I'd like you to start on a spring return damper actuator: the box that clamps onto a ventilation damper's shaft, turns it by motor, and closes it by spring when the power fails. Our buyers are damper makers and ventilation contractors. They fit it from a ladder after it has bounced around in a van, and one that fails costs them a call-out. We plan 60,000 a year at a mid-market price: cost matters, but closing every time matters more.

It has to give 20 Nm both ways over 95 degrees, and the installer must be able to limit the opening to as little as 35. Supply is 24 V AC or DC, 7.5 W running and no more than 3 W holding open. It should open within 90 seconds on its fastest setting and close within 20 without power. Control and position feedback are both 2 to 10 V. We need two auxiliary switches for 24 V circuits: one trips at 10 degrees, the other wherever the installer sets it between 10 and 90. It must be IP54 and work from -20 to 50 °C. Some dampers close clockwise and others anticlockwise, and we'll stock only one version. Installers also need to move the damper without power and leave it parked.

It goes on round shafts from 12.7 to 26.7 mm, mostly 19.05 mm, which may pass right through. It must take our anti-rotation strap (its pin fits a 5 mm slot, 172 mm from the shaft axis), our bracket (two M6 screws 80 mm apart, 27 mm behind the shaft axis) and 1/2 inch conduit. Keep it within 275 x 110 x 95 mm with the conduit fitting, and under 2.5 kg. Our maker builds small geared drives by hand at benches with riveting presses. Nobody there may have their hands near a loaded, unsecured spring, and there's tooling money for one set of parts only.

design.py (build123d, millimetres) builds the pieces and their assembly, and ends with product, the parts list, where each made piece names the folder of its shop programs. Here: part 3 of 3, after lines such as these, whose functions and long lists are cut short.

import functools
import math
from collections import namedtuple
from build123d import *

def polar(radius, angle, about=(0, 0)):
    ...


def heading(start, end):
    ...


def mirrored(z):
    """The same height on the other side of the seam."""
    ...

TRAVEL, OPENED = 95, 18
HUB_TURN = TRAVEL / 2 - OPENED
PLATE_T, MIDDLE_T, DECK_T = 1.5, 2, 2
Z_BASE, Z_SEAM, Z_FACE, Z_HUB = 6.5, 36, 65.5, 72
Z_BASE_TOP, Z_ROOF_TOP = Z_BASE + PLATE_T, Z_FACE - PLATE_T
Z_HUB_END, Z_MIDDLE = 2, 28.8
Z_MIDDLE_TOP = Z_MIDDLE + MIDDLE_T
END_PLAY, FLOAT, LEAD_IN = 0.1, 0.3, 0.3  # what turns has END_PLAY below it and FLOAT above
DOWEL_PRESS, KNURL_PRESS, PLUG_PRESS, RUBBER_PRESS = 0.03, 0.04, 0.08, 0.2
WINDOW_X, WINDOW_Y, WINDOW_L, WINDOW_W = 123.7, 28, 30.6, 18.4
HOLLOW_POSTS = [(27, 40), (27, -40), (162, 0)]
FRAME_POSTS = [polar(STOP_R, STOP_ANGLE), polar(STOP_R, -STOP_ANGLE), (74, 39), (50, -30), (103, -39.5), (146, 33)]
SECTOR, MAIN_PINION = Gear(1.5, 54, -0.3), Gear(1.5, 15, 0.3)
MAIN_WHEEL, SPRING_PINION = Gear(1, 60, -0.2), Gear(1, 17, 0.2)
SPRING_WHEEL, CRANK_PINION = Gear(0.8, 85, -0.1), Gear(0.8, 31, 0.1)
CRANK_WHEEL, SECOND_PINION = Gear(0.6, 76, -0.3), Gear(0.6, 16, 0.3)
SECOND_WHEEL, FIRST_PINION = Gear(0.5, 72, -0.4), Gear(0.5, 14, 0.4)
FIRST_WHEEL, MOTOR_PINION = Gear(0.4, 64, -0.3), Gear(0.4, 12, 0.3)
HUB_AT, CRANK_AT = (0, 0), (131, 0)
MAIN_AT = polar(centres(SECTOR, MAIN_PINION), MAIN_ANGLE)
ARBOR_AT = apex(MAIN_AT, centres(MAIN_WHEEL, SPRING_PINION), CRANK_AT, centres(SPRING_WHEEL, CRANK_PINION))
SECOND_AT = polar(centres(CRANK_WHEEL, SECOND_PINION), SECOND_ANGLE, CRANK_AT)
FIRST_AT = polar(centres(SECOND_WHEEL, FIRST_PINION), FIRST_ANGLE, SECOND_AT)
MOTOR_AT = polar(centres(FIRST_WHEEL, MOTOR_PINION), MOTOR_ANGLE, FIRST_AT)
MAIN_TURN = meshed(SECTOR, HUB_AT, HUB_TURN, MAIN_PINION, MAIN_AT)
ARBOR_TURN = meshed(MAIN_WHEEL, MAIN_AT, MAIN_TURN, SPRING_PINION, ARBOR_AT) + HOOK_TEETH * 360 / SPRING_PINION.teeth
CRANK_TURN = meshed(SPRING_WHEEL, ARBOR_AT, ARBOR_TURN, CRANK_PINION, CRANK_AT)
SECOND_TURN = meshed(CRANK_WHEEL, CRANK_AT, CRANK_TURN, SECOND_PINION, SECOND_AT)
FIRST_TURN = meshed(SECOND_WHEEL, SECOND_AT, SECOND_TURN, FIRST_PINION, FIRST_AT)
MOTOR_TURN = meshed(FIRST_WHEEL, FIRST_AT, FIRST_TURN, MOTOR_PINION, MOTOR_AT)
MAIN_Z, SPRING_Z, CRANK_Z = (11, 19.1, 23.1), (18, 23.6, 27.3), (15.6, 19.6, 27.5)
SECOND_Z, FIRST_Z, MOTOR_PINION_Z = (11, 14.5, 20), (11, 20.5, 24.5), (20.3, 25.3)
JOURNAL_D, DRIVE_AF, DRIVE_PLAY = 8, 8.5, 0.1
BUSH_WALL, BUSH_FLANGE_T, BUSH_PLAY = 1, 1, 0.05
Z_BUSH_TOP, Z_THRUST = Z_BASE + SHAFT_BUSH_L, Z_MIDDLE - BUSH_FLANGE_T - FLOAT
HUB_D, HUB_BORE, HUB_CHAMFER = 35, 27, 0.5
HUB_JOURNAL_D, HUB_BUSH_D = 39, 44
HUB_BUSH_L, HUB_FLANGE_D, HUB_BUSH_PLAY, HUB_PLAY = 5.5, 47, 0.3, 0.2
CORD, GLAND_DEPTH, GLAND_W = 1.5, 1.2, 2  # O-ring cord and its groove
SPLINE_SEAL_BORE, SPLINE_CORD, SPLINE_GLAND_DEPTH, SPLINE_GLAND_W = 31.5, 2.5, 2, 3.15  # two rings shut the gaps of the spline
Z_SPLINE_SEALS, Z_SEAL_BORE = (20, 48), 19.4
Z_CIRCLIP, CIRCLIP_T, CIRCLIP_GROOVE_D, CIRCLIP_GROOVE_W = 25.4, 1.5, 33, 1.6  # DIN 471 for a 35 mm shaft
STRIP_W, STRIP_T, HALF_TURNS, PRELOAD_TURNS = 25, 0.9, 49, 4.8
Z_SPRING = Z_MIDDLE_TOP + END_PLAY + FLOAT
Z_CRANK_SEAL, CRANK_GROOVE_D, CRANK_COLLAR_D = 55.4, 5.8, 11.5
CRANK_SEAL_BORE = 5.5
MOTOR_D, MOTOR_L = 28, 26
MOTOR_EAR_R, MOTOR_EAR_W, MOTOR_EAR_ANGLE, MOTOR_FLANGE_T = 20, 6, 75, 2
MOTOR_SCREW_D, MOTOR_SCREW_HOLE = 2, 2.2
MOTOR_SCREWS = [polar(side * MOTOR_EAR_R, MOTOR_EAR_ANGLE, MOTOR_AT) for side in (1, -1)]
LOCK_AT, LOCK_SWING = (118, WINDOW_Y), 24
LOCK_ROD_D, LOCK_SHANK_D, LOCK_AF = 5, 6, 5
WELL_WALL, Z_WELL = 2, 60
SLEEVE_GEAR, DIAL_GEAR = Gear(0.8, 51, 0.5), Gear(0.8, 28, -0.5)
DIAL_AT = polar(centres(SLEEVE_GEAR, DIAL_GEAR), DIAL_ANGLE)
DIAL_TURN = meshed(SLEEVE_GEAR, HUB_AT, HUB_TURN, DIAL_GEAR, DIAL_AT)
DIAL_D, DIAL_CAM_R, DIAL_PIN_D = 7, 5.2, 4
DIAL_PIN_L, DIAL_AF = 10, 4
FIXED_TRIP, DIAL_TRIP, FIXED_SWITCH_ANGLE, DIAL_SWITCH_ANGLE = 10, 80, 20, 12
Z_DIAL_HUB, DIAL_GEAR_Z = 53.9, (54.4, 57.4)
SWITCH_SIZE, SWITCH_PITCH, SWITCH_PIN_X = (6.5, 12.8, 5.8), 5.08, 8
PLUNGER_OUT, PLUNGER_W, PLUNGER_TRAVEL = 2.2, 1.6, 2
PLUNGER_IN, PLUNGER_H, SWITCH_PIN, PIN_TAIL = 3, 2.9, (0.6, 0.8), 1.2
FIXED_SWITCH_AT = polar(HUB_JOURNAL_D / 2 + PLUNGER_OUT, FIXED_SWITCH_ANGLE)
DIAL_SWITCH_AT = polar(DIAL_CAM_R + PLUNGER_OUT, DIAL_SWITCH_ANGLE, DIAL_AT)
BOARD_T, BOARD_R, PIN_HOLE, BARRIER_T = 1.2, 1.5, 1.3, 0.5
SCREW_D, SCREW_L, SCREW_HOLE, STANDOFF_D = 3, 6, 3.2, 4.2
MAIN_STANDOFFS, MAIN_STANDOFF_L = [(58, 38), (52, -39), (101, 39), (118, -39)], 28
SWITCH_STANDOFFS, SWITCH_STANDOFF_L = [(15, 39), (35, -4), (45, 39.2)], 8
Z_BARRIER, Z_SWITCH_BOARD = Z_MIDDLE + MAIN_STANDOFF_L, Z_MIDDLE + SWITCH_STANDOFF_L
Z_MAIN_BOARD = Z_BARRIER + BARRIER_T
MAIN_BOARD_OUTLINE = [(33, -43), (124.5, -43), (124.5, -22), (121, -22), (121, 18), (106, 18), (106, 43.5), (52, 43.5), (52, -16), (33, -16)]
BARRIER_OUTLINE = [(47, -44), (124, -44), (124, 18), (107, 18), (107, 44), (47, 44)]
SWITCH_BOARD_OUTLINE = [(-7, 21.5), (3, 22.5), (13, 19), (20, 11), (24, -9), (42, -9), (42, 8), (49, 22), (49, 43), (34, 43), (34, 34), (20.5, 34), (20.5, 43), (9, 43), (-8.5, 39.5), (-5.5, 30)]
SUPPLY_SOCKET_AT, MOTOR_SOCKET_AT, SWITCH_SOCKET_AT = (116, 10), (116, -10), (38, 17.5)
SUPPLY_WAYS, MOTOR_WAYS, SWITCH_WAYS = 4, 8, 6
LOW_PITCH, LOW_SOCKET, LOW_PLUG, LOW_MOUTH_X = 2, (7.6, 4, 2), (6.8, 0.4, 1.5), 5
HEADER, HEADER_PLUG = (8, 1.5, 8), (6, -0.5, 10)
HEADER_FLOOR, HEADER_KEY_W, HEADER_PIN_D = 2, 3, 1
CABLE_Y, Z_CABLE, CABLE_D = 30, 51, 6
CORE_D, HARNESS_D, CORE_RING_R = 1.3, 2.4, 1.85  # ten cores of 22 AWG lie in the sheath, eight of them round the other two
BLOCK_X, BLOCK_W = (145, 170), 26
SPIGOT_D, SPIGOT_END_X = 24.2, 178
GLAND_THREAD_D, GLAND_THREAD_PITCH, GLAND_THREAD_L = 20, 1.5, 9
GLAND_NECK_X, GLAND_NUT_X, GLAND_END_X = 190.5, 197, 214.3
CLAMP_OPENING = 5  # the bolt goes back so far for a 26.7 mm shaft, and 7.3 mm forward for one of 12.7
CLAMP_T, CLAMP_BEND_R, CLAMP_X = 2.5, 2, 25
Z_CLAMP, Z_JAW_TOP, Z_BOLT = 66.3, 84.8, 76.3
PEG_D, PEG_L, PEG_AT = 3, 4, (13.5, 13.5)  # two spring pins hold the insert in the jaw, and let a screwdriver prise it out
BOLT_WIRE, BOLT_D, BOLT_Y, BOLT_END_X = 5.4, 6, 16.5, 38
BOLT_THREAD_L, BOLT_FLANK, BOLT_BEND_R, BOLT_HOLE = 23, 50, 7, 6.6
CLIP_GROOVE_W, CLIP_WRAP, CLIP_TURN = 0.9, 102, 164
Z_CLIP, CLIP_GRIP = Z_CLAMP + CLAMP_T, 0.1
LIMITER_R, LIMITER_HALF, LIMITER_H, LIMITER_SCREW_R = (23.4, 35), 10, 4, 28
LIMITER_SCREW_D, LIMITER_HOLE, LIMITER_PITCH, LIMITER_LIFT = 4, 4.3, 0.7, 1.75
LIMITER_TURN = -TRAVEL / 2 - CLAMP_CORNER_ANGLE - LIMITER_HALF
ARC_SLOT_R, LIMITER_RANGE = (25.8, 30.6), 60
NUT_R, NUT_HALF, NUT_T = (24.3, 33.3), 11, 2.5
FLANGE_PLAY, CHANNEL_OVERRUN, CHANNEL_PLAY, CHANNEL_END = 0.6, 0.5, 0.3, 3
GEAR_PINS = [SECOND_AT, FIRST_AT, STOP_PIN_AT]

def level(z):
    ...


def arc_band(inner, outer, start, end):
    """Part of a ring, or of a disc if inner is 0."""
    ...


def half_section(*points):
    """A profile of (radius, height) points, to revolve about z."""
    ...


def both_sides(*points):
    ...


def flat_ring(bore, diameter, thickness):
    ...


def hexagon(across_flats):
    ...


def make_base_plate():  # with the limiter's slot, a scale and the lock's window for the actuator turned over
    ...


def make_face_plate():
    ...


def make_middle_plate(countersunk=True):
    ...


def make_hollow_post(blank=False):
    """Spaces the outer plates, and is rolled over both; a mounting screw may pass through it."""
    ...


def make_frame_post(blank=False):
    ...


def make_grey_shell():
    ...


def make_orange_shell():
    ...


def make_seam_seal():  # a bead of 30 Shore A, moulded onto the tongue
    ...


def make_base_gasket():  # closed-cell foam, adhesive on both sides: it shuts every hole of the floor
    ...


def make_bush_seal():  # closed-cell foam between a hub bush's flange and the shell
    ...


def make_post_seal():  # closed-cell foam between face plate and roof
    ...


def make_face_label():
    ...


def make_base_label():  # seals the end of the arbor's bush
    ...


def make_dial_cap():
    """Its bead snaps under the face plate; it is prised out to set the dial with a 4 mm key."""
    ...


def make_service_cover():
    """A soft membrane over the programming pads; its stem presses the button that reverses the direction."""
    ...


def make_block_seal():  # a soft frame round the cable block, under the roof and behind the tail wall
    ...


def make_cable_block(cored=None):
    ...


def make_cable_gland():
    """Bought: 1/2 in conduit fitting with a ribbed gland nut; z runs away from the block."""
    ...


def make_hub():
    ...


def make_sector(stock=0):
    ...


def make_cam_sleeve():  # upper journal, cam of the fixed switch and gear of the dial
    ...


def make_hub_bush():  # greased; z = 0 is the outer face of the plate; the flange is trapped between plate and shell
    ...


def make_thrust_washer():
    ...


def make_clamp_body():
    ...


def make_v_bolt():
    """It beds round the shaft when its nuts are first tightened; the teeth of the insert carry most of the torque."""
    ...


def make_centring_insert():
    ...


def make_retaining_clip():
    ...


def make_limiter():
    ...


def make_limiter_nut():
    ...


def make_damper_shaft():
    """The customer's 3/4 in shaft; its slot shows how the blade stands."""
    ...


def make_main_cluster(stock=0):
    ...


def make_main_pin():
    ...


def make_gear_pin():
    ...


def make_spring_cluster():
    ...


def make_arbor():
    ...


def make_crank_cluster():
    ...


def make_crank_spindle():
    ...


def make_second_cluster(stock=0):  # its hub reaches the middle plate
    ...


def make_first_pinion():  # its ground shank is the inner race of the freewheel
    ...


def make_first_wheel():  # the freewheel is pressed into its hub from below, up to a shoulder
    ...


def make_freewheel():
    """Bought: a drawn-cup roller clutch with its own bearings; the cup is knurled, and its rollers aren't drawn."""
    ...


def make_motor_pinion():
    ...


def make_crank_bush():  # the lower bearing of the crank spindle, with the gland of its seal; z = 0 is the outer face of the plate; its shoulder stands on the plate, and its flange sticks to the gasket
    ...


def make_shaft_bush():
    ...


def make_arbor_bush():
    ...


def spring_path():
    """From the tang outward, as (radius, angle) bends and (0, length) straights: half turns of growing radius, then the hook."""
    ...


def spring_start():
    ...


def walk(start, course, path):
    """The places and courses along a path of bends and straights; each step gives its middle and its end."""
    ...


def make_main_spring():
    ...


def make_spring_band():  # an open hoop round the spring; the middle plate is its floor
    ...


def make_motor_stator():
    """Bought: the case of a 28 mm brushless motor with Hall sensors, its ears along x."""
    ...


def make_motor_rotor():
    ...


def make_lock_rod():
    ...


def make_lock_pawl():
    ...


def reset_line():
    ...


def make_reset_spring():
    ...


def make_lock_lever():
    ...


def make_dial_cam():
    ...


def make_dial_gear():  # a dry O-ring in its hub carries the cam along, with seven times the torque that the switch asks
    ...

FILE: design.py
def make_switch_case():
    """Bought: a microswitch lying on its side; its plunger points to -x, and z = 0 is the board."""
    depth, width, height = SWITCH_SIZE
    thick, wide = SWITCH_PIN
    with BuildPart() as case:
        Box(depth, width, height, align=(Align.MIN, Align.CENTER, Align.MIN))
        with Locations((0, 0, height / 2)):
            Box(PLUNGER_IN + PLUNGER_TRAVEL, PLUNGER_W + END_PLAY, PLUNGER_H + END_PLAY, align=(Align.MIN, Align.CENTER, Align.CENTER), mode=Mode.SUBTRACT)
        with Locations(*[(SWITCH_PIN_X, k * SWITCH_PITCH, height / 2) for k in (-1, 0, 1)]):
            Box(thick, wide, height / 2 + BOARD_T + PIN_TAIL, align=(Align.CENTER, Align.CENTER, Align.MAX))
            Box(SWITCH_PIN_X - depth + thick, wide, thick, align=(Align.MAX, Align.CENTER, Align.MAX))
    return case.part


def make_switch_plunger():
    with BuildPart() as plunger:
        with BuildSketch(level(SWITCH_SIZE[2] / 2)):
            with Locations((-PLUNGER_OUT, 0)):
                SlotOverall(PLUNGER_OUT + PLUNGER_IN, PLUNGER_W, align=(Align.MIN, Align.CENTER))
        extrude(amount=PLUNGER_H / 2, both=True)
    return plunger.part


# Boards

def board_outline(points):
    with BuildSketch() as outline:
        with BuildLine():
            FilletPolyline(*points, radius=BOARD_R, close=True)
        make_face()
    return outline.sketch


def switch_pins(place, angle):
    return [polar(k * SWITCH_PITCH, angle + 90, polar(SWITCH_PIN_X, angle, place)) for k in (-1, 0, 1)]


def socket_pins():
    return [(SWITCH_SOCKET_AT[0], SWITCH_SOCKET_AT[1] + (k - (SWITCH_WAYS - 1) / 2) * SWITCH_PITCH) for k in range(SWITCH_WAYS)]


def make_main_board():
    with BuildPart() as board:
        with BuildSketch():
            add(board_outline(MAIN_BOARD_OUTLINE))
            with Locations(*MAIN_STANDOFFS):
                Circle(SCREW_HOLE / 2, mode=Mode.SUBTRACT)
        extrude(amount=BOARD_T, dir=(0, 0, 1))
    return board.part


def make_switch_board():
    with BuildPart() as board:
        with BuildSketch():
            add(board_outline(SWITCH_BOARD_OUTLINE))
            with Locations(*SWITCH_STANDOFFS):
                Circle(SCREW_HOLE / 2, mode=Mode.SUBTRACT)
            with Locations(*switch_pins(FIXED_SWITCH_AT, FIXED_SWITCH_ANGLE), *switch_pins(DIAL_SWITCH_AT, DIAL_SWITCH_ANGLE), *socket_pins()):
                Circle(PIN_HOLE / 2, mode=Mode.SUBTRACT)
        extrude(amount=BOARD_T, dir=(0, 0, 1))
    return board.part


def make_barrier():  # insulates the main board from the spring, and keeps the coils down
    with BuildPart() as barrier:
        with BuildSketch():
            add(board_outline(BARRIER_OUTLINE))
            with Locations(*MAIN_STANDOFFS):
                Circle(SCREW_HOLE / 2, mode=Mode.SUBTRACT)
        extrude(amount=BARRIER_T, dir=(0, 0, 1))
    return barrier.part


def side_socket(ways):
    """Bought: a low 2 mm surface-mount header, open toward +x, with a slot for the plug's key."""
    depth, ends, height = LOW_SOCKET
    with BuildPart() as socket:
        Box(depth, LOW_PITCH * ways + ends, height, align=(Align.CENTER, Align.CENTER, Align.MIN))
        add(side_plug(ways), mode=Mode.SUBTRACT)
    return socket.part


def side_plug(ways, tight=0):
    depth, ends, height = LOW_PLUG
    floor = (LOW_SOCKET[2] - height) / 2
    with BuildPart() as plug:
        with Locations((LOW_MOUTH_X - depth, 0, floor)):
            Box(depth, LOW_PITCH * ways + ends + tight, height, align=(Align.MIN, Align.CENTER, Align.MIN))
            Box(depth, LOW_PITCH, height + floor, align=(Align.MIN, Align.CENTER, Align.MIN))
    return plug.part


def make_supply_socket():
    return side_socket(SUPPLY_WAYS)


def make_supply_plug():
    return side_plug(SUPPLY_WAYS, PLUG_PRESS)


def make_motor_socket():
    return side_socket(MOTOR_WAYS)


def make_motor_plug():
    return side_plug(MOTOR_WAYS, PLUG_PRESS)


def make_switch_socket():
    """Bought: an upright 5.08 mm header, keyed by a slot in its wall."""
    width, ends, height = HEADER
    with BuildPart() as socket:
        Box(width, SWITCH_PITCH * SWITCH_WAYS + ends, height, align=(Align.CENTER, Align.CENTER, Align.MIN))
        add(make_switch_plug(tight=0), mode=Mode.SUBTRACT)
        with GridLocations(0, SWITCH_PITCH, 1, SWITCH_WAYS):
            Cylinder(HEADER_PIN_D / 2, BOARD_T + PIN_TAIL, align=(Align.CENTER, Align.CENTER, Align.MAX))
    return socket.part


def make_switch_plug(tight=PLUG_PRESS):
    width, ends, height = HEADER_PLUG
    with BuildPart() as plug:
        with Locations((0, 0, HEADER_FLOOR)):
            Box(width + tight, SWITCH_PITCH * SWITCH_WAYS + ends, height, align=(Align.CENTER, Align.CENTER, Align.MIN))
            Box(HEADER[0] / 2, HEADER_KEY_W, height, align=(Align.MIN, Align.CENTER, Align.MIN))
    return plug.part


# Standard parts

def make_screw(diameter, length):
    """ISO 7045."""
    head, height = {2: (4, 1.6), 3: (5.6, 2.4)}[diameter]
    shank, rim, lead = diameter / 2, head / 2, 0.12 * diameter
    with BuildPart() as screw:
        revolve(half_section((0, -length), (shank - lead, -length), (shank, lead - length), (shank, 0), (rim, 0), (rim, 0.45 * height), (0.85 * rim, 0.8 * height),
                             (0.6 * rim, height), (0, height)), Axis.Z)
        with BuildSketch(level(height)):
            for angle in (0, 90):
                Rectangle(diameter, diameter / 4, rotation=angle)
        extrude(amount=-0.6 * height, mode=Mode.SUBTRACT)
    return screw.part


def make_button_screw(length):
    """ISO 7380 M4."""
    with BuildPart() as screw:
        with BuildSketch(Plane.XZ):
            with BuildLine():
                side = Polyline((1.55, 2.2), (0, 2.2), (0, -length), (1.55, -length), (2, 0.45 - length), (2, 0), (3.8, 0), (3.8, 0.35))
                RadiusArc(side @ 0, side @ 1, 4.2)
            make_face()
        revolve(axis=Axis.Z)
        extrude(level(2.2) * hexagon(2.5), -1.3, mode=Mode.SUBTRACT)
    return screw.part


def make_spring_pin():
    """ISO 8752, as it sits in its holes."""
    with BuildPart() as pin:
        add(flat_ring(0.6 * PEG_D, PEG_D, PEG_L))
        chamfer(pin.edges().filter_by(GeomType.CIRCLE).group_by(SortBy.RADIUS)[-1], LEAD_IN)
        Box(PEG_D, LEAD_IN, 2 * PEG_L, align=(Align.MIN, Align.CENTER, Align.CENTER), mode=Mode.SUBTRACT)
    return pin.part


def make_dowel(diameter, length):
    """ISO 2338."""
    with BuildPart() as dowel:
        Cylinder(diameter / 2, length, align=(Align.CENTER, Align.CENTER, Align.MIN))
        chamfer(dowel.edges().filter_by(GeomType.CIRCLE), diameter / 10)
    return dowel.part


def make_standoff(length):
    with BuildPart() as standoff:
        revolve(half_section((SCREW_D / 2, 0), (STANDOFF_D / 2, 0), (STANDOFF_D / 2, length), (SCREW_D / 2, length)), Axis.Z)
    return standoff.part


def make_flange_nut():
    """DIN 6923 M6."""
    with BuildPart() as nut:
        revolve(half_section((0, 0), (7, 0), (7, 1.1), (4.9, 2), (0, 2)), Axis.Z)
        extrude(hexagon(10), 6)
        Cylinder(BOLT_D / 2, 20, mode=Mode.SUBTRACT)
    return nut.part


def make_o_ring(bore, cord=CORD):
    with BuildPart() as ring:
        Torus((bore + cord) / 2, cord / 2)
    return ring.part


def make_circlip():
    """DIN 471, 35 x 1.5; its lugs point to -x."""
    with BuildPart() as clip:
        with BuildSketch():
            with Locations((0.8, 0)):
                Circle(CIRCLIP_GROOVE_D / 2 + 3.1)
            add(arc_band(0, CIRCLIP_GROOVE_D / 2 + 5.6, 162, 198))
            Circle(CIRCLIP_GROOVE_D / 2, mode=Mode.SUBTRACT)
            add(arc_band(0, HUB_D, 177, 183), mode=Mode.SUBTRACT)
            with Locations(polar(19.5, 170), polar(19.5, 190)):
                Circle(1.25, mode=Mode.SUBTRACT)
        extrude(amount=CIRCLIP_T)
    return clip.part


def stand(place, turn=0, z=0):
    return Pos(*place, z) * Rot(0, 0, turn)


def hung(place, z):
    return Pos(*place, z) * Rot(180, 0, 0)


def point(place, z):
    return [*place, z]


if __name__ == "__main__":
    hollow_post, frame_post, hub_bush, washer, shaft_bush = make_hollow_post(), make_frame_post(), make_hub_bush(), make_thrust_washer(), make_shaft_bush()
    hub_seal, gear_pin, short_screw, nut = make_o_ring(HUB_JOURNAL_D), make_gear_pin(), make_screw(SCREW_D, SCREW_L), make_flange_nut()
    tall_standoff, short_standoff, motor_screw = make_standoff(MAIN_STANDOFF_L), make_standoff(SWITCH_STANDOFF_L), make_screw(MOTOR_SCREW_D, MOTOR_FLANGE_T + MIDDLE_T)
    switch_case, plunger, spline_seal = make_switch_case(), make_switch_plunger(), make_o_ring(SPLINE_SEAL_BORE, SPLINE_CORD)
    bush_seal, post_seal, lock_seal, lever, limiter_nut, spring_pin = make_bush_seal(), make_post_seal(), make_o_ring(LOCK_ROD_D), make_lock_lever(), make_limiter_nut(), make_spring_pin()
    on_hub, on_limiter, on_rod, turned_over = Rot(0, 0, HUB_TURN), Rot(0, 0, LIMITER_TURN), stand(LOCK_AT, -LOCK_SWING / 2), hung(HUB_AT, mirrored(0))
    z_switches, z_sockets = Z_SWITCH_BOARD + BOARD_T, Z_MAIN_BOARD + BOARD_T
    switches = [stand(FIXED_SWITCH_AT, FIXED_SWITCH_ANGLE, z_switches), stand(DIAL_SWITCH_AT, DIAL_SWITCH_ANGLE, z_switches)]
    seal_z = Z_BASE + HUB_BUSH_L - GLAND_W / 2

    assembly = Compound(children=[
        Location() * make_base_plate(),  # Base plate-1
        Location() * make_middle_plate(),  # Middle plate-1
        Location() * make_face_plate(),  # Face plate-1
        *[stand(place) * hollow_post for place in HOLLOW_POSTS],  # Hollow post
        *[stand(place) * frame_post for place in FRAME_POSTS],  # Frame post
        Location() * make_grey_shell(),  # Grey shell-1
        Location() * make_orange_shell(),  # Orange shell-1
        Location() * make_seam_seal(),  # Seam seal-1
        Location() * make_base_gasket(),  # Base gasket-1
        *[hung(place, Z_ROOF_TOP) * post_seal for place in HOLLOW_POSTS[:2]],  # Post seal
        Location() * make_face_label(),  # Face label-1
        Location() * make_base_label(),  # Base label-1
        stand(DIAL_AT) * make_dial_cap(),  # Dial cap-1
        stand((WINDOW_X, -WINDOW_Y)) * make_service_cover(),  # Service cover-1
        Location() * make_cable_block(),  # Cable block-1
        Location() * make_block_seal(),  # Block seal-1
        Pos(SPIGOT_END_X, CABLE_Y, Z_CABLE) * Rot(0, 90, 0) * make_cable_gland(),  # Conduit fitting-1
        on_hub * make_hub(),  # Hub-1
        on_hub * make_sector(),  # Sector-1
        on_hub * Pos(0, 0, Z_CIRCLIP) * make_circlip(),  # Circlip-1
        *[stand(HUB_AT, z=z + SPLINE_GLAND_W / 2) * spline_seal for z in Z_SPLINE_SEALS],  # Spline seal
        on_hub * make_cam_sleeve(),  # Cam sleeve-1
        *[place * hub_bush for place in (stand(HUB_AT, z=Z_BASE), hung(HUB_AT, Z_FACE))],  # Hub bush
        *[place * Pos(0, 0, Z_BASE_TOP + BUSH_FLANGE_T) * bush_seal for place in (Location(), turned_over)],  # Bush seal
        *[place * washer for place in (stand(HUB_AT, z=Z_BASE + HUB_BUSH_L), hung(HUB_AT, Z_FACE - HUB_BUSH_L))],  # Thrust washer
        *[stand(HUB_AT, z=z) * hub_seal for z in (seal_z, mirrored(seal_z))],  # Hub seal
        on_hub * make_clamp_body(),  # Clamp body-1
        on_hub * make_v_bolt(),  # V-bolt-1
        *[on_hub * Pos(CLAMP_X, y, Z_BOLT) * Rot(0, 90, 0) * nut for y in (BOLT_Y, -BOLT_Y)],  # Clamp nut
        on_hub * make_centring_insert(),  # Centring insert-1

        *[on_hub * stand(place, z=Z_JAW_TOP - PEG_L / 2) * spring_pin for place in both_sides(PEG_AT)],  # Insert pin
        stand(HUB_AT, CLIP_TURN, Z_CLIP) * make_retaining_clip(),  # Retaining clip-1
        Location() * make_damper_shaft(),  # Damper shaft-1
        on_limiter * make_limiter(),  # Limiter-1
        *[place * limiter_nut for place in (on_limiter, on_limiter * turned_over)],  # Limiter nut
        on_limiter * Pos(LIMITER_SCREW_R, 0, Z_FACE + LIMITER_H) * make_button_screw(PLATE_T + LIMITER_H + NUT_T),  # Limiter screw-1
        stand(MAIN_AT, MAIN_TURN) * make_main_cluster(),  # Main cluster-1
        stand(MAIN_AT) * make_main_pin(),  # Main pin-1
        stand(ARBOR_AT, ARBOR_TURN) * make_spring_cluster(),  # Spring cluster-1
        stand(ARBOR_AT, ARBOR_TURN) * make_arbor(),  # Arbor-1
        stand(ARBOR_AT, ARBOR_TURN) * make_main_spring(),  # Main spring-1
        stand(ARBOR_AT, ARBOR_TURN) * make_spring_band(),  # Spring band-1
        stand(CRANK_AT, CRANK_TURN) * make_crank_cluster(),  # Crank cluster-1
        stand(CRANK_AT, CRANK_TURN) * make_crank_spindle(),  # Crank spindle-1
        stand(CRANK_AT, z=Z_CRANK_SEAL + GLAND_W / 2) * make_o_ring(CRANK_SEAL_BORE),  # Crank seal-1
        stand(CRANK_AT, z=Z_BASE) * make_crank_bush(),  # Crank bush-1
        stand(CRANK_AT, z=Z_BUSH_TOP + END_PLAY - GLAND_W / 2) * make_o_ring(JOURNAL_D),  # Lower crank seal-1
        *[place * shaft_bush for place in (stand(ARBOR_AT, z=Z_BUSH_TOP - BUSH_FLANGE_T), hung(CRANK_AT, Z_MIDDLE))],  # Shaft bush
        hung(ARBOR_AT, Z_MIDDLE) * make_arbor_bush(),  # Arbor bush-1
        stand(SECOND_AT, SECOND_TURN) * make_second_cluster(),  # Second cluster-1
        stand(FIRST_AT, FIRST_TURN) * make_first_pinion(),  # First pinion-1
        stand(FIRST_AT, FIRST_TURN) * make_first_wheel(),  # First wheel-1
        stand(FIRST_AT, z=FIRST_Z[1]) * make_freewheel(),  # Freewheel-1
        *[stand(place) * gear_pin for place in GEAR_PINS],  # Gear pin
        stand(MOTOR_AT, MOTOR_EAR_ANGLE) * make_motor_stator(),  # Motor stator-1
        stand(MOTOR_AT, MOTOR_TURN) * make_motor_rotor(),  # Motor rotor-1
        stand(MOTOR_AT, MOTOR_TURN) * make_motor_pinion(),  # Motor pinion-1
        *[stand(place, z=Z_MIDDLE_TOP + MOTOR_FLANGE_T) * motor_screw for place in MOTOR_SCREWS],  # Motor screw
        on_rod * make_lock_rod(),  # Lock rod-1
        stand(LOCK_AT, -LOCK_SWING) * make_lock_pawl(),  # Lock pawl-1
        *[place * lever for place in (on_rod, on_rod * turned_over)],  # Lock lever
        stand(LOCK_AT) * make_reset_spring(),  # Reset spring-1
        *[stand(LOCK_AT, z=z) * lock_seal for z in (Z_WELL - GLAND_W / 2, mirrored(Z_WELL - GLAND_W / 2))],  # Lock seal
        stand(DIAL_AT, z=Z_MIDDLE) * make_dowel(DIAL_PIN_D, DIAL_PIN_L),  # Dial pin-1
        stand(DIAL_AT) * make_dial_cam(),  # Dial cam-1
        stand(DIAL_AT, DIAL_TURN) * make_dial_gear(),  # Dial gear-1
        stand(DIAL_AT, z=Z_DIAL_HUB + GLAND_W / 2) * make_o_ring(DIAL_D),  # Friction ring-1
        Pos(0, 0, Z_SWITCH_BOARD) * make_switch_board(),  # Switch board-1
        *[place * switch_case for place in switches],  # Microswitch
        *[place * plunger for place in switches],  # Switch plunger
        stand(SWITCH_SOCKET_AT, z=z_switches) * make_switch_socket(),  # Switch socket-1
        stand(SWITCH_SOCKET_AT, z=z_switches) * make_switch_plug(),  # Switch plug-1
        Pos(0, 0, Z_BARRIER) * make_barrier(),  # Barrier-1
        Pos(0, 0, Z_MAIN_BOARD) * make_main_board(),  # Main board-1
        stand(SUPPLY_SOCKET_AT, z=z_sockets) * make_supply_socket(),  # Supply socket-1
        stand(SUPPLY_SOCKET_AT, z=z_sockets) * make_supply_plug(),  # Supply plug-1
        stand(MOTOR_SOCKET_AT, z=z_sockets) * make_motor_socket(),  # Motor socket-1
        stand(MOTOR_SOCKET_AT, z=z_sockets) * make_motor_plug(),  # Motor plug-1
        *[stand(place, z=Z_MIDDLE) * tall_standoff for place in MAIN_STANDOFFS],  # Tall standoff
        *[stand(place, z=Z_MIDDLE) * short_standoff for place in SWITCH_STANDOFFS],  # Short standoff
        *[stand(place, z=z) * short_screw for places, z in ((MAIN_STANDOFFS, z_sockets), (SWITCH_STANDOFFS, z_switches)) for place in places],  # Board screw
    ])

    def made(name, material, finish, **more):
        return {name: {"folder": name.lower().replace(" ", "_").replace("-", "_"), "material": material, "finish": finish, **more}}

    def bought(name, what, **more):
        return {name: {"bought": what, **more}}

    def copies(name, count, first=1):
        return [f"{name}-{k}" for k in range(first, first + count)]

    def hinge(name, moves, place, z, on="frame", **more):
        return {"name": name, "type": "hinge", "on": on, "moves": moves, "at": point(place, z), "axis": [0, 0, 1], **more}

    def mesh(follows, drive, follower, driver, between):
        return {"follows": follows, "drive": drive, "ratio": -driver.teeth / follower.teeth, "between": between}

    def thread(male, diameter, pitch, start, end):
        return {"male": male, "d": diameter, "pitch": pitch, "from": start, "to": end}

    def put(*names, way=(0, 0, 1), travel=80):
        return {"put": list(names), "from": list(way), "travel": travel}

    def lead(diameter, finish, *stations):
        return {"d": diameter, "finish": finish, "through": [["frame", list(place), list(way)] for place, way in stations]}

    def way_of(socket, ways):
        return (socket[0] + LOW_MOUTH_X, socket[1] + ways * LOW_PITCH, z_plugs)

    def sheath_end(k):
        """Where a core leaves the sheath: cores 0 to 7 lie round cores 8 and 9."""
        y, z = polar(CORE_RING_R, 157.5 - 45 * k) if k < 8 else polar(CORE_D / 2, 180 * k + 90)
        return (x_sheath, CABLE_Y + y, Z_CABLE + z)

    DOWN, BACK, FORWARD = (0, 0, -1), (1, 0, 0), (-1, 0, 0)
    x_sheath = BLOCK_X[1] - CABLE_D
    along_legs = (*polar(1, HUB_TURN), 0)
    nuts_undone, screw_undone = 360 * CLAMP_OPENING, 360 * LIMITER_LIFT / LIMITER_PITCH
    tang, hook = (point(polar(math.hypot(*end), ARBOR_TURN + heading((0, 0), end), ARBOR_AT), Z_SPRING + STRIP_W / 2)
                  for end in (spring_start(), walk(spring_start(), 0, spring_path())[-1][0]))
    reset_tips = [list(edge @ end + Vector(*LOCK_AT)) for edge, end in zip(reset_line()[::2], (0, 1))]
    z_plugs, z_plungers = z_sockets + LOW_SOCKET[2] / 2, z_switches + SWITCH_SIZE[2] / 2
    motor = "brushless DC motor 24 V, 28 x 26 mm, 30 mNm, 45 mNm/A, 10 ohm, cogging and drag under 0.5 mNm, three Hall sensors, with lead"
    microswitch = "microswitch, changeover, 3 A 250 V, 2 mm stroke, trips at 0.7 mm, right-angle pins"
    sheet, sintered = "galvanised steel DX51D", "sintered steel"

    product = {
        "name": "Spring return damper actuator, 24 V, 20 Nm",
        "yearly": 60000,
        "pieces": {
            **made("Base plate", sheet, "zinc steel"),
            **made("Middle plate", sheet, "zinc steel", threads=[thread(False, MOTOR_SCREW_D, 0.4, point(place, Z_MIDDLE_TOP), point(place, Z_MIDDLE)) for place in MOTOR_SCREWS]),
            **made("Face plate", sheet, "zinc steel"),
            **made("Hollow post", "mild steel S235", "zinc steel", set=True),
            **made("Frame post", "cold-heading steel C10C", "zinc steel", set=True),
            **made("Grey shell", "PC V0", "#969c9e plastic"),
            **made("Orange shell", "PC V0", "#f76a0c plastic"),
            **made("Seam seal", "TPE", "black rubber"),
            **made("Block seal", "silicone", "black rubber"),
            **made("Base gasket", "foam", "black rubber"),
            **made("Bush seal", "foam", "black rubber"),
            **made("Post seal", "foam", "black rubber"),
            **made("Face label", "PET", "#fb8448 plastic"),
            **made("Base label", "PET", "#969c9e plastic"),
            **made("Dial cap", "TPE", "#f76a0c plastic"),
            **made("Service cover", "TPE", "#fb8448 plastic"),
            **made("Cable block", "PA6-GF30 V0", "black plastic"),
            **made("Hub", "structural steel S355", "zinc steel"),
            **made("Sector", sintered, "blackened steel"),
            **made("Cam sleeve", "PA6-GF30", "black plastic"),
            **made("Hub bush", "acetal (POM)", "black plastic"),
            **made("Thrust washer", "stainless steel 304", "stainless steel"),
            **made("Clamp body", "structural steel S355", "zinc steel"),
            **made("V-bolt", "bolt steel 23MnB4", "zinc steel",
                   threads=[thread(True, BOLT_D, 1, [BOLT_END_X, y, Z_BOLT], [BOLT_END_X - BOLT_THREAD_L, y, Z_BOLT]) for y in (BOLT_Y, -BOLT_Y)]),
            **made("Centring insert", sintered, "blackened steel"),
            **made("Retaining clip", "steel C45", "zinc steel", flexible=True),
            **made("Limiter", sintered, "zinc steel"),
            **made("Limiter nut", "mild steel S235", "zinc steel",
                   threads=[thread(False, LIMITER_SCREW_D, LIMITER_PITCH, [LIMITER_SCREW_R, 0, Z_ROOF_TOP], [LIMITER_SCREW_R, 0, Z_ROOF_TOP - NUT_T])]),
            **made("Main cluster", sintered, "blackened steel"),
            **made("Main pin", "case-hardening steel 16MnCr5", "steel"),
            **made("Gear pin", "case-hardening steel 16MnCr5", "steel"),
            **made("Spring cluster", sintered, "blackened steel"),
            **made("Arbor", "cold-heading steel C10C", "blackened steel"),
            **made("Main spring", "spring steel", "blackened steel", flexible=True),
            **made("Spring band", "structural steel S355", "steel"),
            **made("Crank cluster", sintered, "blackened steel"),
            **made("Crank spindle", "cold-heading steel C10C", "blackened steel"),
            **made("Crank bush", "acetal (POM)", "white plastic"),
            **made("Second cluster", sintered, "blackened steel"),
            **made("First pinion", "case-hardening steel 16MnCr5", "steel"),
            **made("First wheel", "acetal (POM)", "white plastic"),
            **made("Motor pinion", "brass C360", "brass"),
            **made("Lock rod", "cold-heading steel C10C", "zinc steel"),
            **made("Lock pawl", sintered, "blackened steel"),
            **made("Lock lever", "PA6-GF30", "#34343a plastic"),
            **made("Reset spring", "stainless spring steel 301", "stainless steel", flexible=True),
            **made("Dial cam", "acetal (POM)", "white plastic"),
            **made("Dial gear", "acetal (POM)", "white plastic"),
            **made("Switch board", "FR4", "green plastic"),
            **made("Main board", "FR4", "green plastic"),
            **made("Barrier", "PC V0", "black plastic"),
            **bought("Conduit fitting", "cable gland M20 x 1.5 with 1/2 in conduit fitting, for 6 mm cable", finish="black plastic", material="PA6", grams=16,
                     threads=[thread(True, GLAND_THREAD_D, GLAND_THREAD_PITCH, [0, 0, 0], [0, 0, -GLAND_THREAD_L])]),
            **bought("Damper shaft", "the customer's damper shaft, 3/4 in", finish="stainless steel", material="steel", grams=245, prop=True),
            **bought("Circlip", "circlip DIN 471 35 x 1.5", finish="blackened steel", material="spring steel", grams=4, flexible=True),
            **bought("Hub seal", f"ORING {HUB_JOURNAL_D}x{CORD}"),
            **bought("Spline seal", f"ORING {SPLINE_SEAL_BORE}x{SPLINE_CORD}"),
            # The next three are greased rings of 50 Shore A, since their drag works against a spring
            **bought("Crank seal", f"ORING {CRANK_SEAL_BORE}x{CORD}"),
            **bought("Lower crank seal", f"ORING {JOURNAL_D}x{CORD}"),
            **bought("Lock seal", f"ORING {LOCK_ROD_D}x{CORD}"),
            **bought("Friction ring", f"ORING {DIAL_D}x{CORD}"),
            **bought("Shaft bush", "flanged plain bush iglidur G GFM-0810-04", finish="dark grey plastic", material="PA6-GF30", grams=0.3),
            **bought("Arbor bush", "flanged plain bush iglidur G GFM-1214-03", finish="dark grey plastic", material="PA6-GF30", grams=0.4),
            **bought("Clamp nut", "serrated flange nut DIN 6923 M6", finish="zinc steel", material="steel", grams=3.5, threads=[thread(False, BOLT_D, 1, [0, 0, 0], [0, 0, 6])]),
            **bought("Limiter screw", f"ISO7380 M{LIMITER_SCREW_D}x{PLATE_T + LIMITER_H + NUT_T:g}", finish="zinc steel"),
            **bought("Motor screw", f"ISO7045 M{MOTOR_SCREW_D}x{MOTOR_FLANGE_T + MIDDLE_T}"),  # with a locking patch
            **bought("Board screw", f"ISO7045 M{SCREW_D}x{SCREW_L}"),  # with a locking patch
            **bought("Freewheel", "drawn-cup roller clutch HFL0606-KF-R, 6 x 10 x 6, 0.5 Nm", finish="steel", material="steel", grams=1.2),
            **bought("Insert pin", f"spring pin ISO 8752 {PEG_D} x {PEG_L}", finish="blackened steel", material="spring steel", grams=0.15),
            **bought("Dial pin", f"ISO2338 {DIAL_PIN_D}x{DIAL_PIN_L}"),
            **bought("Tall standoff", f"STANDOFF M3x{MAIN_STANDOFF_L}"),
            **bought("Short standoff", f"STANDOFF M3x{SWITCH_STANDOFF_L}"),
            **bought("Motor stator", motor, finish="zinc steel", material="steel", grams=64),
            **bought("Motor rotor", motor, finish="steel", material="steel", grams=18),
            **bought("Microswitch", microswitch, finish="black plastic", material="PBT-GF30", grams=0.8),
            **bought("Switch plunger", microswitch, finish="red plastic", material="acetal (POM)", grams=0.05),
            **bought("Supply socket", "header Molex Pico-Lock 2.0, 4 ways, 5 A", finish="black plastic", material="PA6", grams=0.4),
            **bought("Supply plug", "plug Molex Pico-Lock 2.0, 4 ways, 5 A", finish="black plastic", material="PA6", grams=0.4),
            **bought("Motor socket", "header Molex Pico-Lock 2.0, 8 ways, 4 A", finish="black plastic", material="PA6", grams=0.7),
            **bought("Motor plug", "plug Molex Pico-Lock 2.0, 8 ways, 4 A", finish="black plastic", material="PA6", grams=0.7),
            **bought("Switch socket", "header 5.08 mm, 6 ways, 5 A 250 V", finish="white plastic", material="PA6", grams=2),
            **bought("Switch plug", "plug 5.08 mm, 6 ways, 5 A 250 V", finish="white plastic", material="PA6", grams=2.5),
        },
        "bodies": {
            "frame": ["Base plate-1"],
            "hub": ["Hub-1", "Sector-1", "Circlip-1", *copies("Spline seal", 2), "Cam sleeve-1", "Clamp body-1", "Centring insert-1", *copies("Insert pin", 2), "Retaining clip-1", "Damper shaft-1"],
            "bolt": ["V-bolt-1"],
            "left nut": ["Clamp nut-1"],
            "right nut": ["Clamp nut-2"],
            "limiter nut": ["Limiter nut-1"],
            "lower limiter nut": ["Limiter nut-2"],
            "limiter screw": ["Limiter screw-1"],
            "limiter": ["Limiter-1"],
            "main cluster": ["Main cluster-1"],
            "arbor": ["Arbor-1", "Spring cluster-1"],
            "crank": ["Crank spindle-1", "Crank cluster-1", "Crank seal-1"],
            "second cluster": ["Second cluster-1"],
            "first cluster": ["First pinion-1", "Freewheel-1", "First wheel-1"],
            "rotor": ["Motor rotor-1", "Motor pinion-1"],
            "lock": ["Lock rod-1", "Lock pawl-1", *copies("Lock lever", 2)],
            "dial gear": ["Dial gear-1", "Friction ring-1"],
            "dial cam": ["Dial cam-1"],
            "fixed plunger": ["Switch plunger-1"],
            "dial plunger": ["Switch plunger-2"],
        },
        "joins": [
            *[[post, plate, "stake"] for post in copies("Hollow post", 3) for plate in ("Base plate-1", "Face plate-1")],
            *[[post, plate, "stake"] for post in copies("Frame post", 6) for plate in ("Base plate-1", "Middle plate-1")],
            *[[pressed, "Base plate-1", "press"] for pressed in ("Main pin-1", *copies("Gear pin", 3), "Shaft bush-1")],
            *[[pressed, "Middle plate-1", "press"] for pressed in ("Main pin-1", "Shaft bush-2", "Arbor bush-1", "Dial pin-1")],
            # The standoffs are self-clinching: the plate flows into a groove under a flush head, which isn't drawn
            *[[clinched, "Middle plate-1", "press"] for clinched in (*copies("Tall standoff", 4), *copies("Short standoff", 3))],
            ["Spring band-1", "Middle plate-1", "weld"],  # laser stitches on the outside, the longest at the end that the spring hooks on
            ["Face label-1", "Face plate-1", "glue"], ["Base label-1", "Base plate-1", "glue"], ["Base gasket-1", "Base plate-1", "glue"],
            ["Seam seal-1", "Grey shell-1", "overmould"],
            ["Dial cap-1", "Face plate-1", "snap"], ["Service cover-1", "Orange shell-1", "snap"],
            ["Motor pinion-1", "Motor rotor-1", "glue"],  # the flat drives it, and retaining compound keeps it on
            ["Freewheel-1", "First wheel-1", "press"],
            *[[handle, "Lock rod-1", "press"] for handle in copies("Lock lever", 2)],
            *[[pin, holder, "press"] for pin in copies("Insert pin", 2) for holder in ("Centring insert-1", "Clamp body-1")],
            ["Retaining clip-1", "Hub-1", "snap"], ["Circlip-1", "Hub-1", "snap"],
            *[[part, "Switch board-1", "solder"] for part in (*copies("Microswitch", 2), "Switch socket-1")],
            *[[part, "Main board-1", "solder"] for part in ("Supply socket-1", "Motor socket-1")],
            *[[f"{lead_name} plug-1", f"{lead_name} socket-1", "press"] for lead_name in ("Supply", "Motor", "Switch")],  # friction locks, which a hand undoes
        ],
        "joints": [
            hinge("output", "hub", HUB_AT, Z_SEAM, range=[OPENED - TRAVEL, OPENED]),
            hinge("main cluster", "main cluster", MAIN_AT, MAIN_Z[1]),
            hinge("arbor", "arbor", ARBOR_AT, SPRING_Z[1]),
            hinge("crank", "crank", CRANK_AT, CRANK_Z[1]),
            hinge("second cluster", "second cluster", SECOND_AT, SECOND_Z[1]),
            hinge("first cluster", "first cluster", FIRST_AT, FIRST_Z[1]),
            hinge("rotor", "rotor", MOTOR_AT, Z_MIDDLE_TOP + MOTOR_L / 2),
            # The main spring's load holds the pawl in; a nudge forward from crank or motor lets the reset spring lift it out
            hinge("lock", "lock", LOCK_AT, Z_MIDDLE, range=[0, LOCK_SWING], holds_by=["Lock pawl-1", "Crank cluster-1"]),
            *[{"name": name, "type": "screw", "on": "bolt", "moves": name, "at": point(polar(y, HUB_TURN + 90, polar(CLAMP_X, HUB_TURN)), Z_BOLT), "axis": list(along_legs),
               "pitch": 1, "range": [0, 360 * (BOLT_END_X - CLAMP_X + 1)], "comes_out": True} for name, y in (("left nut", BOLT_Y), ("right nut", -BOLT_Y))],
            {"name": "clamp", "type": "slide", "on": "hub", "moves": "bolt", "at": point(HUB_AT, Z_BOLT), "axis": [-v for v in along_legs], "range": [0, CLAMP_OPENING],
             "after": {"left nut": nuts_undone, "right nut": nuts_undone}, "holds_by": ["Clamp nut-1", "Clamp body-1"]},
            {"name": "limiter screw", "type": "screw", "on": "limiter nut", "moves": "limiter screw", "at": point(polar(LIMITER_SCREW_R, LIMITER_TURN), Z_FACE), "axis": [0, 0, 1],
             "pitch": LIMITER_PITCH, "range": [0, 360 * (math.ceil(NUT_T / LIMITER_PITCH) + 1)], "comes_out": True},
            {"name": "limiter lift", "type": "slide", "on": "limiter nut", "moves": "limiter", "at": point(polar(LIMITER_SCREW_R, LIMITER_TURN), Z_FACE), "axis": [0, 0, 1],
             "range": [0, LIMITER_LIFT], "after": {"limiter screw": screw_undone}, "holds_by": ["Limiter screw-1", "Limiter-1"]},
            hinge("limit", "limiter nut", HUB_AT, Z_FACE, range=[-CHANNEL_OVERRUN, LIMITER_RANGE + CHANNEL_OVERRUN],
                  after={"limiter screw": screw_undone, "limiter lift": LIMITER_LIFT}, holds_by=["Limiter-1", "Face plate-1"]),
            hinge("lower limit", "lower limiter nut", HUB_AT, Z_BASE, range=[-CHANNEL_OVERRUN, LIMITER_RANGE + CHANNEL_OVERRUN], slack=True),  # it waits in its trough until the limiter is moved to that face
            hinge("dial gear", "dial gear", DIAL_AT, DIAL_GEAR_Z[0]),
            hinge("dial", "dial cam", DIAL_AT, DIAL_GEAR_Z[0], on="dial gear", holds_by=["Friction ring-1", "Dial cam-1"]),
            *[{"name": name, "type": "slide", "on": "frame", "moves": name, "at": point(place, z_plungers), "axis": [*polar(1, angle), 0], "range": [0, PLUNGER_TRAVEL]}
              for name, place, angle in (("fixed plunger", FIXED_SWITCH_AT, FIXED_SWITCH_ANGLE), ("dial plunger", DIAL_SWITCH_AT, DIAL_SWITCH_ANGLE))],
        ],
        "stops": [
            {"joint": "output", "at": OPENED, "between": ["Sector-1", "Frame post-1"]},
            {"joint": "output", "at": OPENED - TRAVEL, "between": ["Clamp body-1", "Limiter-1"]},
            *[{"joint": "lock", "at": end, "between": ["Lock pawl-1", "Gear pin-3"]} for end in (0, LOCK_SWING)],
            {"joint": "clamp", "at": 0, "between": ["V-bolt-1", "Damper shaft-1"]},
            {"joint": "clamp", "at": CLAMP_OPENING, "between": ["Clamp nut-1", "Clamp body-1"]},
            {"joint": "limiter lift", "at": 0, "between": ["Limiter-1", "Face plate-1"]},
            {"joint": "limiter lift", "at": LIMITER_LIFT, "between": ["Limiter-1", "Limiter screw-1"]},
            *[{"joint": "limit", "at": end, "between": ["Limiter nut-1", "Orange shell-1"]} for end in (-CHANNEL_OVERRUN, LIMITER_RANGE + CHANNEL_OVERRUN)],
        ],
        "couples": [
            mesh("main cluster", "output", MAIN_PINION, SECTOR, ["Main cluster-1", "Sector-1"]),
            mesh("arbor", "main cluster", SPRING_PINION, MAIN_WHEEL, ["Spring cluster-1", "Main cluster-1"]),
            mesh("crank", "arbor", CRANK_PINION, SPRING_WHEEL, ["Crank cluster-1", "Spring cluster-1"]),
            mesh("second cluster", "crank", SECOND_PINION, CRANK_WHEEL, ["Second cluster-1", "Crank cluster-1"]),
            mesh("first cluster", "second cluster", FIRST_PINION, SECOND_WHEEL, ["First pinion-1", "Second cluster-1"]),
            mesh("rotor", "first cluster", MOTOR_PINION, FIRST_WHEEL, ["Motor pinion-1", "First wheel-1"]),
            mesh("dial gear", "output", DIAL_GEAR, SLEEVE_GEAR, ["Dial gear-1", "Cam sleeve-1"]),
        ],
        "followers": [
            {"joint": "fixed plunger", "between": ["Switch plunger-1", "Cam sleeve-1"], "toward": -1},
            {"joint": "dial plunger", "between": ["Switch plunger-2", "Dial cam-1"], "toward": -1},
        ],
        "springs": [
            {"copy": "Main spring-1", "from": ["frame", hook], "to": ["arbor", tang]},
            {"copy": "Reset spring-1", "from": ["frame", reset_tips[0]], "to": ["lock", reset_tips[1]]},
        ],
        # 28.5 mNm x 357 x 0.76 gives 7.7 Nm at the arbor. The wound spring and the seals take 5.1, and the rest x 12.7 x 0.85 is 28 Nm at the hub.
        # There the controller cuts off: it lowers its current limit with the spring's share toward the closed end
        "drives": [{"joint": "output", "by": ["Motor stator-1", "Motor rotor-1"], "rated": 20, "peak": 28, "speed": 1.29}],
        # The load is no mass but the damper's 20 Nm, under spec; the damper's own bearings carry its weight
        "tools": [{"on": "Clamp body-1", "at": [0, 0, Z_BOLT], "payload_kg": 0}],
        # Rails: 24 V from a class 2 source, 0.3 A of DC or 0.8 A rms of AC (20 VA, since the common is shared with the signals and only half the wave is used),
        #   cores 1 and 2 -> supply plug -> fuse F1, 2 A slow -> rectifier D2 -> VM, 24 to 34 V, 0.27 A;
        #   F1 -> rectifier D4 -> VL, which the returning motor can't feed -> regulator U1 -> 5 V, 20 mA, for the controller U2 and the Hall sensors.
        # Motor: three phases of 0.65 A from the driver U3 (2.5 A peak) and three Hall signals to U2, on three cores and a five-core sensor lead.
        # Brake: when VL fails, the returning motor feeds VM through U3's diodes, and Q1 and its resistors hold VM at 17 V: 4400 rpm, a return in 17 s.
        #   With the supply on, U2 pulses Q1 whenever the closing motor lifts VM to 44 V.
        # Control signal: core 3 -> 100 k divider -> U2. Feedback: U2 -> amplifier U4 -> core 5. Direction button SW1 -> U2.
        # There is no stop button: without supply the spring closes the damper.
        # Auxiliary switches: dry contacts on three cores each, for class 2 circuits only (24 V, 3 A), since they share the one cable with the supply.
        "cables": [
            lead(CABLE_D, "black rubber", ((x_sheath, CABLE_Y, Z_CABLE), BACK), ((GLAND_END_X + 4, CABLE_Y, Z_CABLE), BACK),
                 ((254, CABLE_Y, 54), (1, 0, 0.2)), ((278, CABLE_Y, 60.7), (1, 0, 0.38))),
            *[lead(CORE_D, colour, (sheath_end(core), FORWARD), ((143, 23.5 + CORE_D * k, Z_CABLE + 1.5), (-1, -0.6, 0.15)),
                   ((133, SUPPLY_SOCKET_AT[1] + 3 + LOW_PITCH * k, z_plugs - 3), (-1, -0.5, 0.5)), (way_of(SUPPLY_SOCKET_AT, k), FORWARD))
              for core, k, colour in zip((7, 0, 8, 1), (-1.5, -0.5, 0.5, 1.5), ("black plastic", "red plastic", "white plastic", "orange plastic"))],
            *[lead(CORE_D, colour, (sheath_end(core), FORWARD), ((142, 34, 48 - CORE_D * k), (-1, 0.3, -0.15)), ((112, 44, 47 - CORE_D * k), FORWARD),
                   ((62, 44, 47 - CORE_D * k), FORWARD), ((47, 41, 51 - CORE_D * k), (-1, -0.6, 0.6)), ((SWITCH_SOCKET_AT[0] - CORE_D * k, 35, 57.5 - k / 2), (0, -1, 0.3)),
                   ((SWITCH_SOCKET_AT[0], SWITCH_SOCKET_AT[1] + k * SWITCH_PITCH, z_switches + HEADER_FLOOR + HEADER_PLUG[2]), DOWN))
              for core, k, colour in zip((2, 3, 9, 4, 5, 6), (-2.5, -1.5, -0.5, 0.5, 1.5, 2.5), 3 * ["#7a4aa8 plastic"] + 3 * ["grey plastic"])],
            *[lead(d, colour, (way_of(MOTOR_SOCKET_AT, k), BACK), ((132 + CORE_D * k, -21, z_plugs), (0, -1, 0)),
                   ((131 + CORE_D * k, -36 - k, 50), (-0.4, -0.4, -1)), (point(polar(MOTOR_D / 2, 222 + 5 * k, MOTOR_AT), Z_MIDDLE_TOP + 5), (*polar(1, 42), 0)))
              for k, d, colour in ((-3.5, CORE_D, "yellow plastic"), (-2.5, CORE_D, "green plastic"), (-1.5, CORE_D, "#2a58b0 plastic"), (1.5, HARNESS_D, "grey plastic"))],
        ],
        "order": [
            {"put": ["Base plate-1"]},
            put("Base gasket-1"),
            put(*copies("Hollow post", 3), *copies("Gear pin", 3), "Hub bush-1", "Crank bush-1", "Limiter nut-2"),
            put("Bush seal-1"),
            {"group": "tub", "steps": [{"put": ["Grey shell-1"]}, put("Seam seal-1")]},
            put("@tub"),
            put("Shaft bush-1", "Hub seal-1", "Lower crank seal-1"),
            put("Thrust washer-1"),
            {"group": "hub", "steps": [{"put": ["Hub-1"]}, put("Circlip-1"), put("Spline seal-1", way=DOWN), put("Spline seal-2"), put("Sector-1", way=DOWN)]},
            put("@hub"),
            put("Main cluster-1", "Second cluster-1"),
            put("Main pin-1", "Crank spindle-1", "Lock pawl-1", "First pinion-1"),
            put("Crank cluster-1", "Reset spring-1"),
            {"group": "freewheel", "steps": [{"put": ["First wheel-1"]}, put("Freewheel-1", way=DOWN)]},
            put("@freewheel"),
            put("Lock rod-1", "Spring cluster-1"),
            put("Arbor-1"),
            # The frame posts are staked into the middle plate first and steer it onto the pins; then they are riveted from below the base plate
            {"group": "middle", "steps": [{"put": ["Middle plate-1"]}, put(*copies("Frame post", 6), way=DOWN), put("Spring band-1", "Dial pin-1"),
                                          put("Shaft bush-2", "Arbor bush-1", *copies("Tall standoff", 4), *copies("Short standoff", 3), way=DOWN)]},
            put("@middle"),
            {"group": "motor", "steps": [{"put": ["Motor stator-1", "Motor rotor-1"]}, put("Motor pinion-1", way=DOWN)]},
            put("@motor"),
            put(*copies("Motor screw", 2), "Dial cam-1", "Crank seal-1"),
            {"group": "switches", "steps": [{"put": ["Switch board-1"]}, put("Microswitch-1", "Switch plunger-1"), put("Microswitch-2", "Switch plunger-2"), put("Switch socket-1")]},
            put("@switches"),
            put(*copies("Board screw", 3, 5), "Friction ring-1"),
            put("Dial gear-1"),
            put("Cam sleeve-1"),
            # The spring comes wound in a cage. The pawl is swung in before the cage is drawn off, so the hub stays where it is, without load,
            # until the closed actuator is first powered
            put("Main spring-1"),
            put("Barrier-1"),
            {"group": "controller", "steps": [{"put": ["Main board-1"]}, put("Supply socket-1", "Motor socket-1")]},
            put("@controller"),
            put(*copies("Board screw", 4), "Thrust washer-2"),
            {"group": "lead", "steps": [{"put": ["Cable block-1"]}, put("Block seal-1", way=BACK), put("Conduit fitting-1", way=BACK)]},
            put("@lead"),
            put("Supply plug-1", "Motor plug-1", way=BACK, travel=6),
            put("Switch plug-1"),
            put("Orange shell-1"),
            put("Limiter nut-1", "Lock seal-1", "Bush seal-2", *copies("Post seal", 2)),
            {"group": "upper bush", "steps": [{"put": ["Hub bush-2"]}, put("Hub seal-2", way=DOWN)]},
            put("@upper bush"),
            put("Face plate-1"),
            put("Face label-1"),
            put("Dial cap-1", "Service cover-1", "Lock lever-1", "Limiter-1"),
            put("Base label-1", "Lock seal-2", way=DOWN),
            put("Lock lever-2", way=DOWN),
            put("Limiter screw-1", "Clamp body-1"),
            put("Centring insert-1"),
            put(*copies("Insert pin", 2)),
            put("V-bolt-1", way=[-v for v in along_legs]),
            put("Retaining clip-1", way=(*polar(1, CLIP_TURN), 0), travel=40),
            put("Damper shaft-1", travel=120),
            put(*copies("Clamp nut", 2), way=along_legs, travel=20),
        ],
        "show": [
            {"move": {"output": OPENED - TRAVEL}, "seconds": 3, "steady": True},
            {"move": {"output": OPENED}, "seconds": 1.5},
            {"move": {"output": 0}, "seconds": 0.8},
            {"move": {"lock": LOCK_SWING}, "seconds": 0.4},
            {"move": {"lock": 0}, "seconds": 0.4},
        ],
        "stands": False,
        "mounted": ["Base plate-1"],  # it hangs on the damper's shaft, and a strap's pin in the tail slot of either plate takes the torque
        "spec": {
            "size": [246, 98, None],
            "grams": 2200,
            "volts": 24,
            "watts": 7.5,
            "ip": 54,
            "mates": [["Base plate-1", "holes 80"], ["Face plate-1", "holes 80"]],
            "loads": [{"joint": "output", "newton_metres": 20}],
        },
    }
